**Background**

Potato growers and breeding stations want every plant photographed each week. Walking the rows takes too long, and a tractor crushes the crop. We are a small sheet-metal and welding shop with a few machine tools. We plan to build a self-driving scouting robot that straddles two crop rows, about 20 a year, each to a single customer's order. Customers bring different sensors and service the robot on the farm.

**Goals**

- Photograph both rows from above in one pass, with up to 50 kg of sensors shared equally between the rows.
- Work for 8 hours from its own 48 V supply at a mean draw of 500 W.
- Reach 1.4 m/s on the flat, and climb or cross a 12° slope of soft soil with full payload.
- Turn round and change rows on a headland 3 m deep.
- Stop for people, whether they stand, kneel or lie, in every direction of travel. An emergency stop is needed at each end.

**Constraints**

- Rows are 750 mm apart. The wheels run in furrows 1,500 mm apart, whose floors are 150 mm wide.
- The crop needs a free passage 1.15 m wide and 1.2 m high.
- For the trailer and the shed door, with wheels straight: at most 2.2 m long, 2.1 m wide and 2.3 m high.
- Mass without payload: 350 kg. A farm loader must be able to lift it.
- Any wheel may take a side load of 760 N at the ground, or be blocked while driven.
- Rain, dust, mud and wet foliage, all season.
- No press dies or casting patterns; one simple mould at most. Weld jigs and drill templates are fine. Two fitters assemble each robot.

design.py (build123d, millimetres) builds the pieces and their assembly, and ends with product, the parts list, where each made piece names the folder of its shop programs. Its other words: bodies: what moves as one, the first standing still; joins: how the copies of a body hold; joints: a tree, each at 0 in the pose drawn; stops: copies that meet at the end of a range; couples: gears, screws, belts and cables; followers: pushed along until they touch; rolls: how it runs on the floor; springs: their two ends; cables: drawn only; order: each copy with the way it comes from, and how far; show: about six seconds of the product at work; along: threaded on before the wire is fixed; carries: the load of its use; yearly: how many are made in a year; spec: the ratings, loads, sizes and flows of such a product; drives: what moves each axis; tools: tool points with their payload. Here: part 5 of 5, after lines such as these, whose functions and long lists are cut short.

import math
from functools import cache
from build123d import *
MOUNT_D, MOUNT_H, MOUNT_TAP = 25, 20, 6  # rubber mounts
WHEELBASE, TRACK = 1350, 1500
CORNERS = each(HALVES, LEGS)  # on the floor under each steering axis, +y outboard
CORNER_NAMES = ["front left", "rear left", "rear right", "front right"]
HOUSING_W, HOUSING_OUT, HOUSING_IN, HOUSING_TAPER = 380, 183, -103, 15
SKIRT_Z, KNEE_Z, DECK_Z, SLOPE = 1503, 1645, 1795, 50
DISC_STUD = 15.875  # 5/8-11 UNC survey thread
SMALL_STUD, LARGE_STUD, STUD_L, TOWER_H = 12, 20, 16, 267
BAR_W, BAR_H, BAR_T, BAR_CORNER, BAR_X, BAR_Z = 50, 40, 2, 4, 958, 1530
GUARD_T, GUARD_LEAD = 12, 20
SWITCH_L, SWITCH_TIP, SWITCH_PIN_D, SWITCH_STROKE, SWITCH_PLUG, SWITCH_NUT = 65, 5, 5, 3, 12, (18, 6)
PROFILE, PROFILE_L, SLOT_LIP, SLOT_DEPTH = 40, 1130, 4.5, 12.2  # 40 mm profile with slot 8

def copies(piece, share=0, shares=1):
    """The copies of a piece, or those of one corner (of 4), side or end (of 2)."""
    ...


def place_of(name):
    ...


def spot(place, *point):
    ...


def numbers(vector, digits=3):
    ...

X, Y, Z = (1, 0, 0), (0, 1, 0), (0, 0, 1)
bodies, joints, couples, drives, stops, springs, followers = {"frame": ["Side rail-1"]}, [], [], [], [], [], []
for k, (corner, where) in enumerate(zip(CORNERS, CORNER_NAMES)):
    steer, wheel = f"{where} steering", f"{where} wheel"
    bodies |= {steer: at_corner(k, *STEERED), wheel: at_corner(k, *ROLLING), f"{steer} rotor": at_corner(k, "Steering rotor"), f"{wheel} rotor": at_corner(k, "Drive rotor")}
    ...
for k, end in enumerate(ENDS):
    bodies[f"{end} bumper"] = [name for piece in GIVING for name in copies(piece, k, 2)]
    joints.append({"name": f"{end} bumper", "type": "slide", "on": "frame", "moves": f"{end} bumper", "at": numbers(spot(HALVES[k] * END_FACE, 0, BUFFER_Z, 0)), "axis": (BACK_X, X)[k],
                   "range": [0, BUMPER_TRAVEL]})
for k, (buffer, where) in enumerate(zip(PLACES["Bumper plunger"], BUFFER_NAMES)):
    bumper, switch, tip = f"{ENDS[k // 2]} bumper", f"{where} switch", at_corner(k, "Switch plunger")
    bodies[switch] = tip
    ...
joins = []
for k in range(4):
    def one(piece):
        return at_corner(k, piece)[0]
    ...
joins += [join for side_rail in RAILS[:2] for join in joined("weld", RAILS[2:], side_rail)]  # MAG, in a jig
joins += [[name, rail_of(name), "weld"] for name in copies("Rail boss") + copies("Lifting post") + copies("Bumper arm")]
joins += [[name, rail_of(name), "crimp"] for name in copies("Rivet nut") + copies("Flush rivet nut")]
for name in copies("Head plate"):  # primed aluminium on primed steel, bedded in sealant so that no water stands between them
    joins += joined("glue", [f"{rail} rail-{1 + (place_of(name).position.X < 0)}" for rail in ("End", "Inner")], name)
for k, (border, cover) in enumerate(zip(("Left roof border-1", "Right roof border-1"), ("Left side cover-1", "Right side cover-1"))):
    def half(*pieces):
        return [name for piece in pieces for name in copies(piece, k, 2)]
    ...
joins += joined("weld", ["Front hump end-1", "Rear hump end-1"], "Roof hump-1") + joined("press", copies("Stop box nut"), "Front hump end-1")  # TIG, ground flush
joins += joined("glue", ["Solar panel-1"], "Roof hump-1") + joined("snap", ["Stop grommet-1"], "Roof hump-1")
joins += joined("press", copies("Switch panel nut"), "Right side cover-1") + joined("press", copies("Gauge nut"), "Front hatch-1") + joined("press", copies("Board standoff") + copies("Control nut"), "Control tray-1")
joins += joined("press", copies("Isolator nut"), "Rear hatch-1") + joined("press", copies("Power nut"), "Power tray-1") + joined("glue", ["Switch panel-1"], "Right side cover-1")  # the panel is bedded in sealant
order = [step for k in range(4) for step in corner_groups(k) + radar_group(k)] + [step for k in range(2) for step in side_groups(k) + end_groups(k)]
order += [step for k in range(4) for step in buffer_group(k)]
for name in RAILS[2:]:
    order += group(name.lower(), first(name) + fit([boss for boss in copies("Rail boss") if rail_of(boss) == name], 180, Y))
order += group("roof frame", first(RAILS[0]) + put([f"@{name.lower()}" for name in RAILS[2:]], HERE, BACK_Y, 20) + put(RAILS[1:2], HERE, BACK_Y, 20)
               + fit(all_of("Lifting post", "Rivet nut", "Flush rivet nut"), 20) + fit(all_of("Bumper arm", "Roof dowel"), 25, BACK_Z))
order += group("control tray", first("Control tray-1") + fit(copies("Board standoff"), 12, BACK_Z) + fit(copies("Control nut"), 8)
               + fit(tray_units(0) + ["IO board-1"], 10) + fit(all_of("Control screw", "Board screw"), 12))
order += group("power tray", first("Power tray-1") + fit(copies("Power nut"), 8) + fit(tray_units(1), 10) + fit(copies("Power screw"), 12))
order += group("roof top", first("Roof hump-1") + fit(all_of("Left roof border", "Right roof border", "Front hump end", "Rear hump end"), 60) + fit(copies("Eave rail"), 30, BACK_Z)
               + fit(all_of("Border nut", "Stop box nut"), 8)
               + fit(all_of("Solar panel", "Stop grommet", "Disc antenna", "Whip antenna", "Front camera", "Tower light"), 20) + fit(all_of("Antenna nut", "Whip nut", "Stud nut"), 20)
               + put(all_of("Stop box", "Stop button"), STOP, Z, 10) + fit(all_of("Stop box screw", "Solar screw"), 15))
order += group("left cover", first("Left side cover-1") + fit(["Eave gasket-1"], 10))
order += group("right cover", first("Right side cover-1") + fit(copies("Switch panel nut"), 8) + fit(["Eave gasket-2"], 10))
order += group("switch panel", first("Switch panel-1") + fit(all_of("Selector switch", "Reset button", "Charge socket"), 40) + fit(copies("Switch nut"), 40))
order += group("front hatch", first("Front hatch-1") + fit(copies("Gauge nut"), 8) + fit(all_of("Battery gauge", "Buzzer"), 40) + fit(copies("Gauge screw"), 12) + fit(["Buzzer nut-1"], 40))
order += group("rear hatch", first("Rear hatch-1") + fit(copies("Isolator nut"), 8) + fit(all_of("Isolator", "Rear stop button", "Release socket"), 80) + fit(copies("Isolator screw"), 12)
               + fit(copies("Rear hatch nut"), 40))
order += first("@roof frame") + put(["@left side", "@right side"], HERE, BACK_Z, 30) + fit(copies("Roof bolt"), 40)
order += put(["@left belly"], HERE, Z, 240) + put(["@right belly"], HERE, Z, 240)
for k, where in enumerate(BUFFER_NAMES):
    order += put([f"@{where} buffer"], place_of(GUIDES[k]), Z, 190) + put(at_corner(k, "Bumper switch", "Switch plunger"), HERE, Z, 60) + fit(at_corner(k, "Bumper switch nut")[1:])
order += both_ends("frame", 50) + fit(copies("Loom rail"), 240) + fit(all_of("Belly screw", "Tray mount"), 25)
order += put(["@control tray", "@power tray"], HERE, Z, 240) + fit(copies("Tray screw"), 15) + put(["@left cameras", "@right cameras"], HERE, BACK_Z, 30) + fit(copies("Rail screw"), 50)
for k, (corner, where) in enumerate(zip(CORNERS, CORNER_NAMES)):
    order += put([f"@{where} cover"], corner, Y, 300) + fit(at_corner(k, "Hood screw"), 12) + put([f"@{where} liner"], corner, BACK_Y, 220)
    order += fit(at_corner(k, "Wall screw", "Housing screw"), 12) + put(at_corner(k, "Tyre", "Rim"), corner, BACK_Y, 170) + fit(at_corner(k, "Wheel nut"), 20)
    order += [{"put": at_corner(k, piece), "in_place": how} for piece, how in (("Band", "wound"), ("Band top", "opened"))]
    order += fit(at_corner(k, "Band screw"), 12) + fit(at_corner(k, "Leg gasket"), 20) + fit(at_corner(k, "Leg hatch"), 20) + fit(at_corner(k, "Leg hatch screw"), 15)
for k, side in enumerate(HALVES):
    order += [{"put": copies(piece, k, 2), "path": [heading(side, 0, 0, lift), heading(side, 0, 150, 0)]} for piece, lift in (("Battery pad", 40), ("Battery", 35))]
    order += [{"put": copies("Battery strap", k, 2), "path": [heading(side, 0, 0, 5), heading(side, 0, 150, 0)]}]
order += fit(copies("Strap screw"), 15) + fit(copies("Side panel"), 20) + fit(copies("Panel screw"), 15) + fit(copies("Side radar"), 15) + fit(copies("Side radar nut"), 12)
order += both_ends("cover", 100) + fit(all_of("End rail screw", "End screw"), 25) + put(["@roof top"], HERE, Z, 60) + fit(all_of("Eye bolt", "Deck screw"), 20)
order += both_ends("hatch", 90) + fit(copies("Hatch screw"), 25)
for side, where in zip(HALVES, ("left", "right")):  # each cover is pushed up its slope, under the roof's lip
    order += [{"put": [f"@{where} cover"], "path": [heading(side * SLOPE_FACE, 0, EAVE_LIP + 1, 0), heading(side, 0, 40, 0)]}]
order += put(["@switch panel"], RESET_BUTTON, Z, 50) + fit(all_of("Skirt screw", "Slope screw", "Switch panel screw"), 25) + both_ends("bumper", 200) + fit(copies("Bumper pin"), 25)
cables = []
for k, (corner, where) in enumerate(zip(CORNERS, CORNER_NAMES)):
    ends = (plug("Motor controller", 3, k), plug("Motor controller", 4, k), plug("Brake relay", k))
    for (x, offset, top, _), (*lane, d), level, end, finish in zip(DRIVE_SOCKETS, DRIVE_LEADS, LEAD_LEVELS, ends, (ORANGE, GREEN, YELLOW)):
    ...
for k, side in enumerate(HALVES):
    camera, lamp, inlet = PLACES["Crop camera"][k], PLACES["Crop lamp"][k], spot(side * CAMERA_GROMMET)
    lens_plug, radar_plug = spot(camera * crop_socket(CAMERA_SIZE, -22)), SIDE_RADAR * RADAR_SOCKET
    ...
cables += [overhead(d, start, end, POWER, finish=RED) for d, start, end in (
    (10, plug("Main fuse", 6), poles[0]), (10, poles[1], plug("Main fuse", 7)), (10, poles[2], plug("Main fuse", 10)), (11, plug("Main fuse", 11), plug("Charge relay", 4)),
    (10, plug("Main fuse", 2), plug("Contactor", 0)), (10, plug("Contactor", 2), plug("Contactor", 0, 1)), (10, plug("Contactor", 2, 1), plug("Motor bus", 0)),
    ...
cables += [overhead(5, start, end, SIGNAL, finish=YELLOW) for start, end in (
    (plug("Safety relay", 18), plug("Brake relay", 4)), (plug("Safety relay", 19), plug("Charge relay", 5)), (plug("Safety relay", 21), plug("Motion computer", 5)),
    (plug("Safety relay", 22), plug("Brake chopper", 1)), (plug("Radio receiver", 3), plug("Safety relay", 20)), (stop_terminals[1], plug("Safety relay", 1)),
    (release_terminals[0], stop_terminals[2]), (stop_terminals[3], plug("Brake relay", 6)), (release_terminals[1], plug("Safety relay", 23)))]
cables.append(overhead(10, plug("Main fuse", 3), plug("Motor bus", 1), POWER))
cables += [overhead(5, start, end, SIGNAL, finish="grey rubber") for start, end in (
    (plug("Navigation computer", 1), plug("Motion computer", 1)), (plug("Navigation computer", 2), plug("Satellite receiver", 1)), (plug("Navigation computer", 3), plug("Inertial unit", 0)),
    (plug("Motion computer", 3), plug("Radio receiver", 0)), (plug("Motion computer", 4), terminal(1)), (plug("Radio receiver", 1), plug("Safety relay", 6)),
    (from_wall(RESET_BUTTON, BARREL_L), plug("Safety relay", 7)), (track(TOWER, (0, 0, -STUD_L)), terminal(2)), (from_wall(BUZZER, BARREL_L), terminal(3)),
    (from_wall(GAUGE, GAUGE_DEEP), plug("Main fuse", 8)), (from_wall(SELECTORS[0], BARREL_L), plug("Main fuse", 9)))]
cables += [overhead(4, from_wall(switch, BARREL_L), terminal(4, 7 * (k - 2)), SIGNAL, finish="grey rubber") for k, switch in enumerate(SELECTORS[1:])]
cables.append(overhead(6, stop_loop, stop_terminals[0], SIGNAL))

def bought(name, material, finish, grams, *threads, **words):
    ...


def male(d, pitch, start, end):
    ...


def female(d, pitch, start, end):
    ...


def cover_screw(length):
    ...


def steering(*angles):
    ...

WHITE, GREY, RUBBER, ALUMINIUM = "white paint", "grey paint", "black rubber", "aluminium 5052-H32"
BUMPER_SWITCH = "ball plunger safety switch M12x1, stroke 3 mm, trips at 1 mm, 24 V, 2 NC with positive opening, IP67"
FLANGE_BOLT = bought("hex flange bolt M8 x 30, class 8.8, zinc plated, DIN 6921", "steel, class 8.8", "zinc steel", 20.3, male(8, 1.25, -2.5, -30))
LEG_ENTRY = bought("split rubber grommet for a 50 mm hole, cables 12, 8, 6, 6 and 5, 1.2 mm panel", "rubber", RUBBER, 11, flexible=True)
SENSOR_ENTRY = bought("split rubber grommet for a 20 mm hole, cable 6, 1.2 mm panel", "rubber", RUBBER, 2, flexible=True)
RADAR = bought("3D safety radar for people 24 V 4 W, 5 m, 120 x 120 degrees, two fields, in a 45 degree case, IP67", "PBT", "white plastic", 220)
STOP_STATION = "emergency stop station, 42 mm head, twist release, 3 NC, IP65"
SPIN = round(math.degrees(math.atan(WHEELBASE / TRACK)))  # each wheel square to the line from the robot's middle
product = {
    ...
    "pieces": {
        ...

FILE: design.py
        "Beam screw": FLANGE_BOLT,
        "Panel screw": {"bought": "ISO7380 M5x8"},
        "Panel nut": {"bought": "CLINCH M5"},
        "Battery": bought("LiFePO4 battery pack 48 V 50 Ah, 15 cells, IP67, with end handles, 100 A fuse, BMS protection, thermistor and remote on/off", "cells in a steel case", "blue paint", 21000),
        "Strap screw": {"bought": "ISO7380 M6x10"},
        "Strap nut": {"bought": "CLINCH M6"},
        "Bay grommet": bought("split rubber grommet for a 50 mm hole, cable 19, 2 mm panel", "rubber", RUBBER, 12, flexible=True),
        "Rivet nut": bought("blind rivet nut M6, flat head, sheet 0.5-3, steel", "zinc steel", "zinc steel", 4.3, female(6, 1, -7.5, -14)),
        "Flush rivet nut": bought("blind rivet nut M6, small countersunk head, sheet 0.5-3, steel", "zinc steel", "zinc steel", 3.6, female(6, 1, -7.5, -14)),
        "Roof bolt": bought("hex flange bolt M10 x 30, class 8.8, zinc plated, DIN 6921", "steel, class 8.8", "zinc steel", 32.6, male(10, 1.5, -3, -30)),
        "Roof dowel": {"bought": "ISO2338 10x20"},
        "Belly screw": {"bought": "TAPPING 4.8x13"},
        "Leg grommet": LEG_ENTRY,
        "Belly grommet": bought("split rubber grommet for a 50 mm hole, cable 19, 1.2 mm panel", "rubber", RUBBER, 11, flexible=True),
        "Camera grommet": SENSOR_ENTRY,
        "Radar grommet": SENSOR_ENTRY,
        "Fan": bought("axial fan 92 x 92 x 25, 24 V 3 W, 87 m3/h, IP55, with finger guard", "PBT", "black plastic", 100),
        "Fan filter": bought("fan filter 92 mm with washable mat, IP54", "PC-ABS", "black plastic", 35),
        "Fan screw": {"bought": "TAPPING 4.8x25"},
        "End frame nut": {"bought": "CLINCH M6"},
        "Tray mount": bought("rubber buffer mount 25 x 20 M6, stud 18 mm and tapped hole", "steel plates bonded to rubber", "black", 28, male(6, 1, 0, -18), female(6, 1, MOUNT_H, MOUNT_H - MOUNT_TAP)),
        "Tray screw": {"bought": "ISO7380 M6x8"},
        "Motor controller": bought("two-channel brushless servo controller 48 V, 2 x 50 A peak, 24 V logic and encoder supply, CAN, soft start, safe torque off, safe speed and safe position, IP65", "aluminium", "black anodised aluminium", 1000),
        "Main fuse": bought("two-pole battery junction 58 V with 150 A main fuse, 32 A charging fuse and five branch fuses, IP65", "PC-ABS", "black plastic", 500),
        "Contactor": bought("sealed DC contactor 48 V 200 A, coil 24 V", "PC-ABS", "black plastic", 380),
        "Motor bus": bought("two-pole distribution block 58 V 200 A with five 50 A fuses, IP65", "PC-ABS", "red plastic", 350),
        "Brake chopper": bought("brake chopper 57 V with its resistor, 1.5 kW for 60 s, with thermostat, IP65", "aluminium", "aluminium", 1800),
        "Charge relay": bought("charge relay 58 V 40 A with a blocking diode in each input, panel cut-off and plug interlock contact, IP65", "PC-ABS", "black plastic", 300),
        "Logic bus": bought("fused distribution block 24 V 10 A, seven ways, IP65", "PC-ABS", "black plastic", 150),
        "Converter 24 V": bought("DC converter 48 V to 24 V, 240 W, IP67", "aluminium", "aluminium", 500),
        "Converter 12 V": bought("DC converter 48 V to 12 V, 240 W, IP67", "aluminium", "aluminium", 500),
        "Solar charger": bought("MPPT boost charger 18 V to 48 V, 300 W, IP67", "aluminium", "aluminium", 550),
        "Navigation computer": bought("fanless computer 12 V 60 W with camera and CAN ports, IP65", "aluminium", "black anodised aluminium", 1500),
        "Motion computer": bought("vehicle control computer 12 V 10 W, CAN and RS485, IP65", "aluminium", "aluminium", 450),
        "Radio receiver": bought("safety radio receiver 12 V with contacts for its handset's stop button and hold-to-run enabling switch, IP65", "PC-ABS", "grey plastic", 180),
        "Inertial unit": bought("inertial measuring unit 5 V, IP67", "PC-ABS", "orange plastic", 70),
        "Satellite receiver": bought("dual-antenna RTK receiver 12 V 4 W, IP67", "aluminium", "aluminium", 300),
        "Safety relay": bought("programmable two-channel safety relay 24 V with speed and position monitor, muting and manual reset, IP65", "PC-ABS", "yellow plastic", 600),
        "Brake relay": bought("brake relay 24 V, two force-guided contacts in series, four outputs, hold-to-run release input, IP65", "PC-ABS", "yellow plastic", 200),
        "Control screw": {"bought": "ISO7380 M4x8"},
        "Power screw": {"bought": "ISO7380 M4x8"},
        "Control nut": {"bought": "CLINCH M4"},
        "Power nut": {"bought": "CLINCH M4"},
        "Board standoff": {"bought": "STANDOFF M3x10"},
        "Board screw": {"bought": "ISO4762 M3x6"},
        "Rail screw": {"bought": "ISO4762 M6x45"},
        "Slot nut": bought("T-slot nut for profile, slot 8, M6, drop-in with ball, steel", "mild steel", "zinc steel", 14, female(6, 1, 1.2, -6.4)),
        "Plate screw": {"bought": "ISO7380 M6x16"},
        "Crop camera": bought("six-band multispectral camera 12 V 8 W, IP65", "aluminium", "black paint", 450),
        "Crop lamp": bought("LED strobe lamp 12 V 18 W, IP67", "aluminium", "aluminium", 350),
        "Camera screw": {"bought": "ISO7380 M4x8"},
        "Border nut": {"bought": "CLINCH M6"},
        "Solar panel": bought("solar laminate 18 V 160 W, 36 cells, 1510 x 680 x 3", "cells in ETFE laminate", "#c4c8d8 plastic", 3200),
        "Solar screw": {"bought": "TAPPING 4.8x13"},
        "Deck screw": {"bought": "TAPPING 4.8x13"},
        "Eye bolt": bought("eye bolt DIN580 M10, 230 kg, steel C15E, zinc-plated", "forged steel C15E", "dark grey steel", 93, male(10, 1.5, 0, -17)),
        "Disc antenna": bought("GNSS survey antenna, 140 mm, stud 5/8-11", "ASA", "white plastic", 300, male(DISC_STUD, 2.309, 0, -STUD_L)),
        "Antenna nut": bought("thin hex nut 5/8-11 UNC", "steel", "zinc steel", 20, female(DISC_STUD, 2.309, 0, 9)),
        "Whip antenna": bought("whip antenna 156 mm with bulkhead stud M12x1", "TPU over brass", "black plastic", 40, male(SMALL_STUD, 1, 0, -STUD_L)),
        "Whip nut": bought("hex lock nut M12x1, 15 across flats, 2.5 high", "brass", "nickel", 2, female(12, 1, 0, 2.5)),
        "Front camera": bought("outdoor camera with ring light 12 V 10 W, IP67, on a stud M20x1.5", "aluminium", "black paint", 480, male(LARGE_STUD, 1.5, 0, -STUD_L)),

        "Tower light": bought("three-colour LED tower light 24 V 3 W, 50 mm, on a pole M20x1.5", "PC", "white plastic", 280, male(LARGE_STUD, 1.5, 0, -STUD_L)),
        "Stud nut": bought("hex lock nut M20x1.5, 24 across flats, 3 high", "brass", "nickel", 5, female(20, 1.5, 0, 3)),
        "Stop box": bought(STOP_STATION, "PC", "black plastic", 110),
        "Stop button": bought(STOP_STATION, "PA6", "red plastic", 18),
        "Stop box screw": {"bought": "ISO7380 M5x8", "finish": "blackened steel"},
        "Stop box nut": {"bought": "CLINCH M5"},
        "Stop grommet": bought("snap-in rubber grommet for a 12 mm hole, bore 6, 2 mm panel", "rubber", RUBBER, 1, flexible=True),
        "Skirt screw": cover_screw(20),
        "Slope screw": cover_screw(10),
        "Switch panel screw": cover_screw(12),
        "Switch panel nut": {"bought": "CLINCH M6"},
        "Selector switch": bought("sealed selector switch 22 mm, 2 positions, 24 V 5 A, long grip", "PA6", "black plastic", 35, male(22, 1, 0, -STUD_L)),
        "Reset button": bought("sealed steel push button 22 mm, momentary, 24 V 5 A", "stainless steel", "stainless steel", 35, male(22, 1, 0, -STUD_L)),
        "Charge socket": bought("charging socket 22 mm, 58 V 25 A, with spring cap", "PA6", "#d9b23c plastic", 40, male(22, 1, 0, -STUD_L)),
        "Switch nut": bought("hex lock nut M22x1, 26 across flats, 2.5 high", "brass", "nickel", 4, female(22, 1, 0, 2.5)),
        "End rail screw": cover_screw(20),
        "End screw": cover_screw(10),
        "Hatch screw": cover_screw(12),
        "Battery gauge": bought("panel battery gauge 48 V, IP65", "PC-ABS", "black plastic", 80),
        "Gauge screw": {"bought": "ISO7380 M5x8"},
        "Gauge nut": {"bought": "CLINCH M5"},
        "Buzzer": bought("panel buzzer 22 mm, 24 V 20 mA", "PC-ABS", "grey plastic", 25, male(22, 1, 0, -STUD_L)),
        "Buzzer nut": bought("hex lock nut M22x1, 26 across flats, 2.5 high", "brass", "nickel", 4, female(22, 1, 0, 2.5)),
        "Isolator": bought("lockable battery isolator 58 V 200 A, off - charge - run, IP67", "PA6", "red plastic", 400),
        "Isolator screw": {"bought": "ISO7380 M5x8"},
        "Isolator nut": {"bought": "CLINCH M5"},
        "Rear stop button": bought("emergency stop button 22 mm, 40 mm head, twist release, 24 V 5 A, 3 NC, IP65", "PA6", "red plastic", 60, male(22, 1, 0, -STUD_L)),
        "Release socket": bought("keyed six-pole socket 22 mm for a hold-to-run tow pendant, 24 V 5 A, with spring cap", "PA6", "black plastic", 35, male(22, 1, 0, -STUD_L)),
        "Rear hatch nut": bought("hex lock nut M22x1, 26 across flats, 2.5 high", "brass", "nickel", 4, female(22, 1, 0, 2.5)),
        "Bumper switch": bought(BUMPER_SWITCH, "stainless steel", "stainless steel", 42, male(SMALL_STUD, 1, SWITCH_TIP, SWITCH_L)),
        "Switch plunger": bought(BUMPER_SWITCH, "hardened stainless steel", "stainless steel", 4),
        "Bumper switch nut": {"bought": "ISO4035 M12x1"},
        "Bumper stem": bought("shoulder screw 10 x 120, M8, ISO 7379, stainless", "stainless steel", "stainless steel", 88, male(8, 1.25, -2.8, -13)),
        "Bumper pin": bought("slotted spring pin ISO 8752 5 x 20, heavy duty, stainless", "stainless steel", "stainless steel", 1.8),
        "Radar": RADAR,
        "Radar stud": {"bought": "STUD M5x12"},
        "Radar nut": {"bought": "ISO7040 M5"},
        "Radar hood grommet": SENSOR_ENTRY,
        "Side radar": RADAR,
        "Side radar stud": {"bought": "STUD M5x12"},
        "Side radar nut": {"bought": "ISO7040 M5"},
        "Radar screw": {"bought": "TAPPING 4.8x13"},
    },
    "bodies": bodies,
    "joins": joins,
    "joints": joints,
    "stops": stops,
    "springs": springs,
    "followers": followers,
    "couples": couples,
    "drives": drives,
    "tools": [{"on": name, "at": numbers(spot(place_of(name), 0, 0, -PROFILE / 2)), "payload_kg": 25} for name in copies("Camera rail")],
    "rolls": {"along": X, "wheels": [[f"{where} wheel", f"Tyre-{k + 1}"] for k, where in enumerate(CORNER_NAMES)]},
    "carries": [{"on": copies("Camera rail"), "newtons": 500}],
    "cables": cables,
    "order": order,
    "show": [
        {"move": {"roll": 1200}, "seconds": 1.5},  # along the rows
        {"move": steering(-SPIN, SPIN, -SPIN, SPIN), "seconds": 0.8},  # set to turn on the spot
        {"move": steering(90, 90, 90, 90), "seconds": 1.2},  # set to cross to the next rows
        {"move": steering(-60, -60, -60, -60), "seconds": 1.2},  # crabwise
        {"move": steering(0, 0, 0, 0), "seconds": 0.6},
        {"move": {"roll": 0}, "seconds": 1.5},
    ],
    "spec": {"size": [2 * (BAR_X + GUARD_T) + BAR_W, TRACK + 2 * HOUSING_OUT, DECK_Z + TOWER_H], "grams": 350000, "volts": 48, "watts": 500, "run_hours": 8,  # watts: the mean draw in a field
             "loads": [{"on": "Tyre-1", "newtons": 760, "way": Y, "at": numbers(spot(CORNERS[0]))},  # a side knock, as hard as the tyre grips
                       {"joint": "front left steering", "newton_metres": 250}, {"joint": "front left wheel", "newton_metres": 250}]},
}
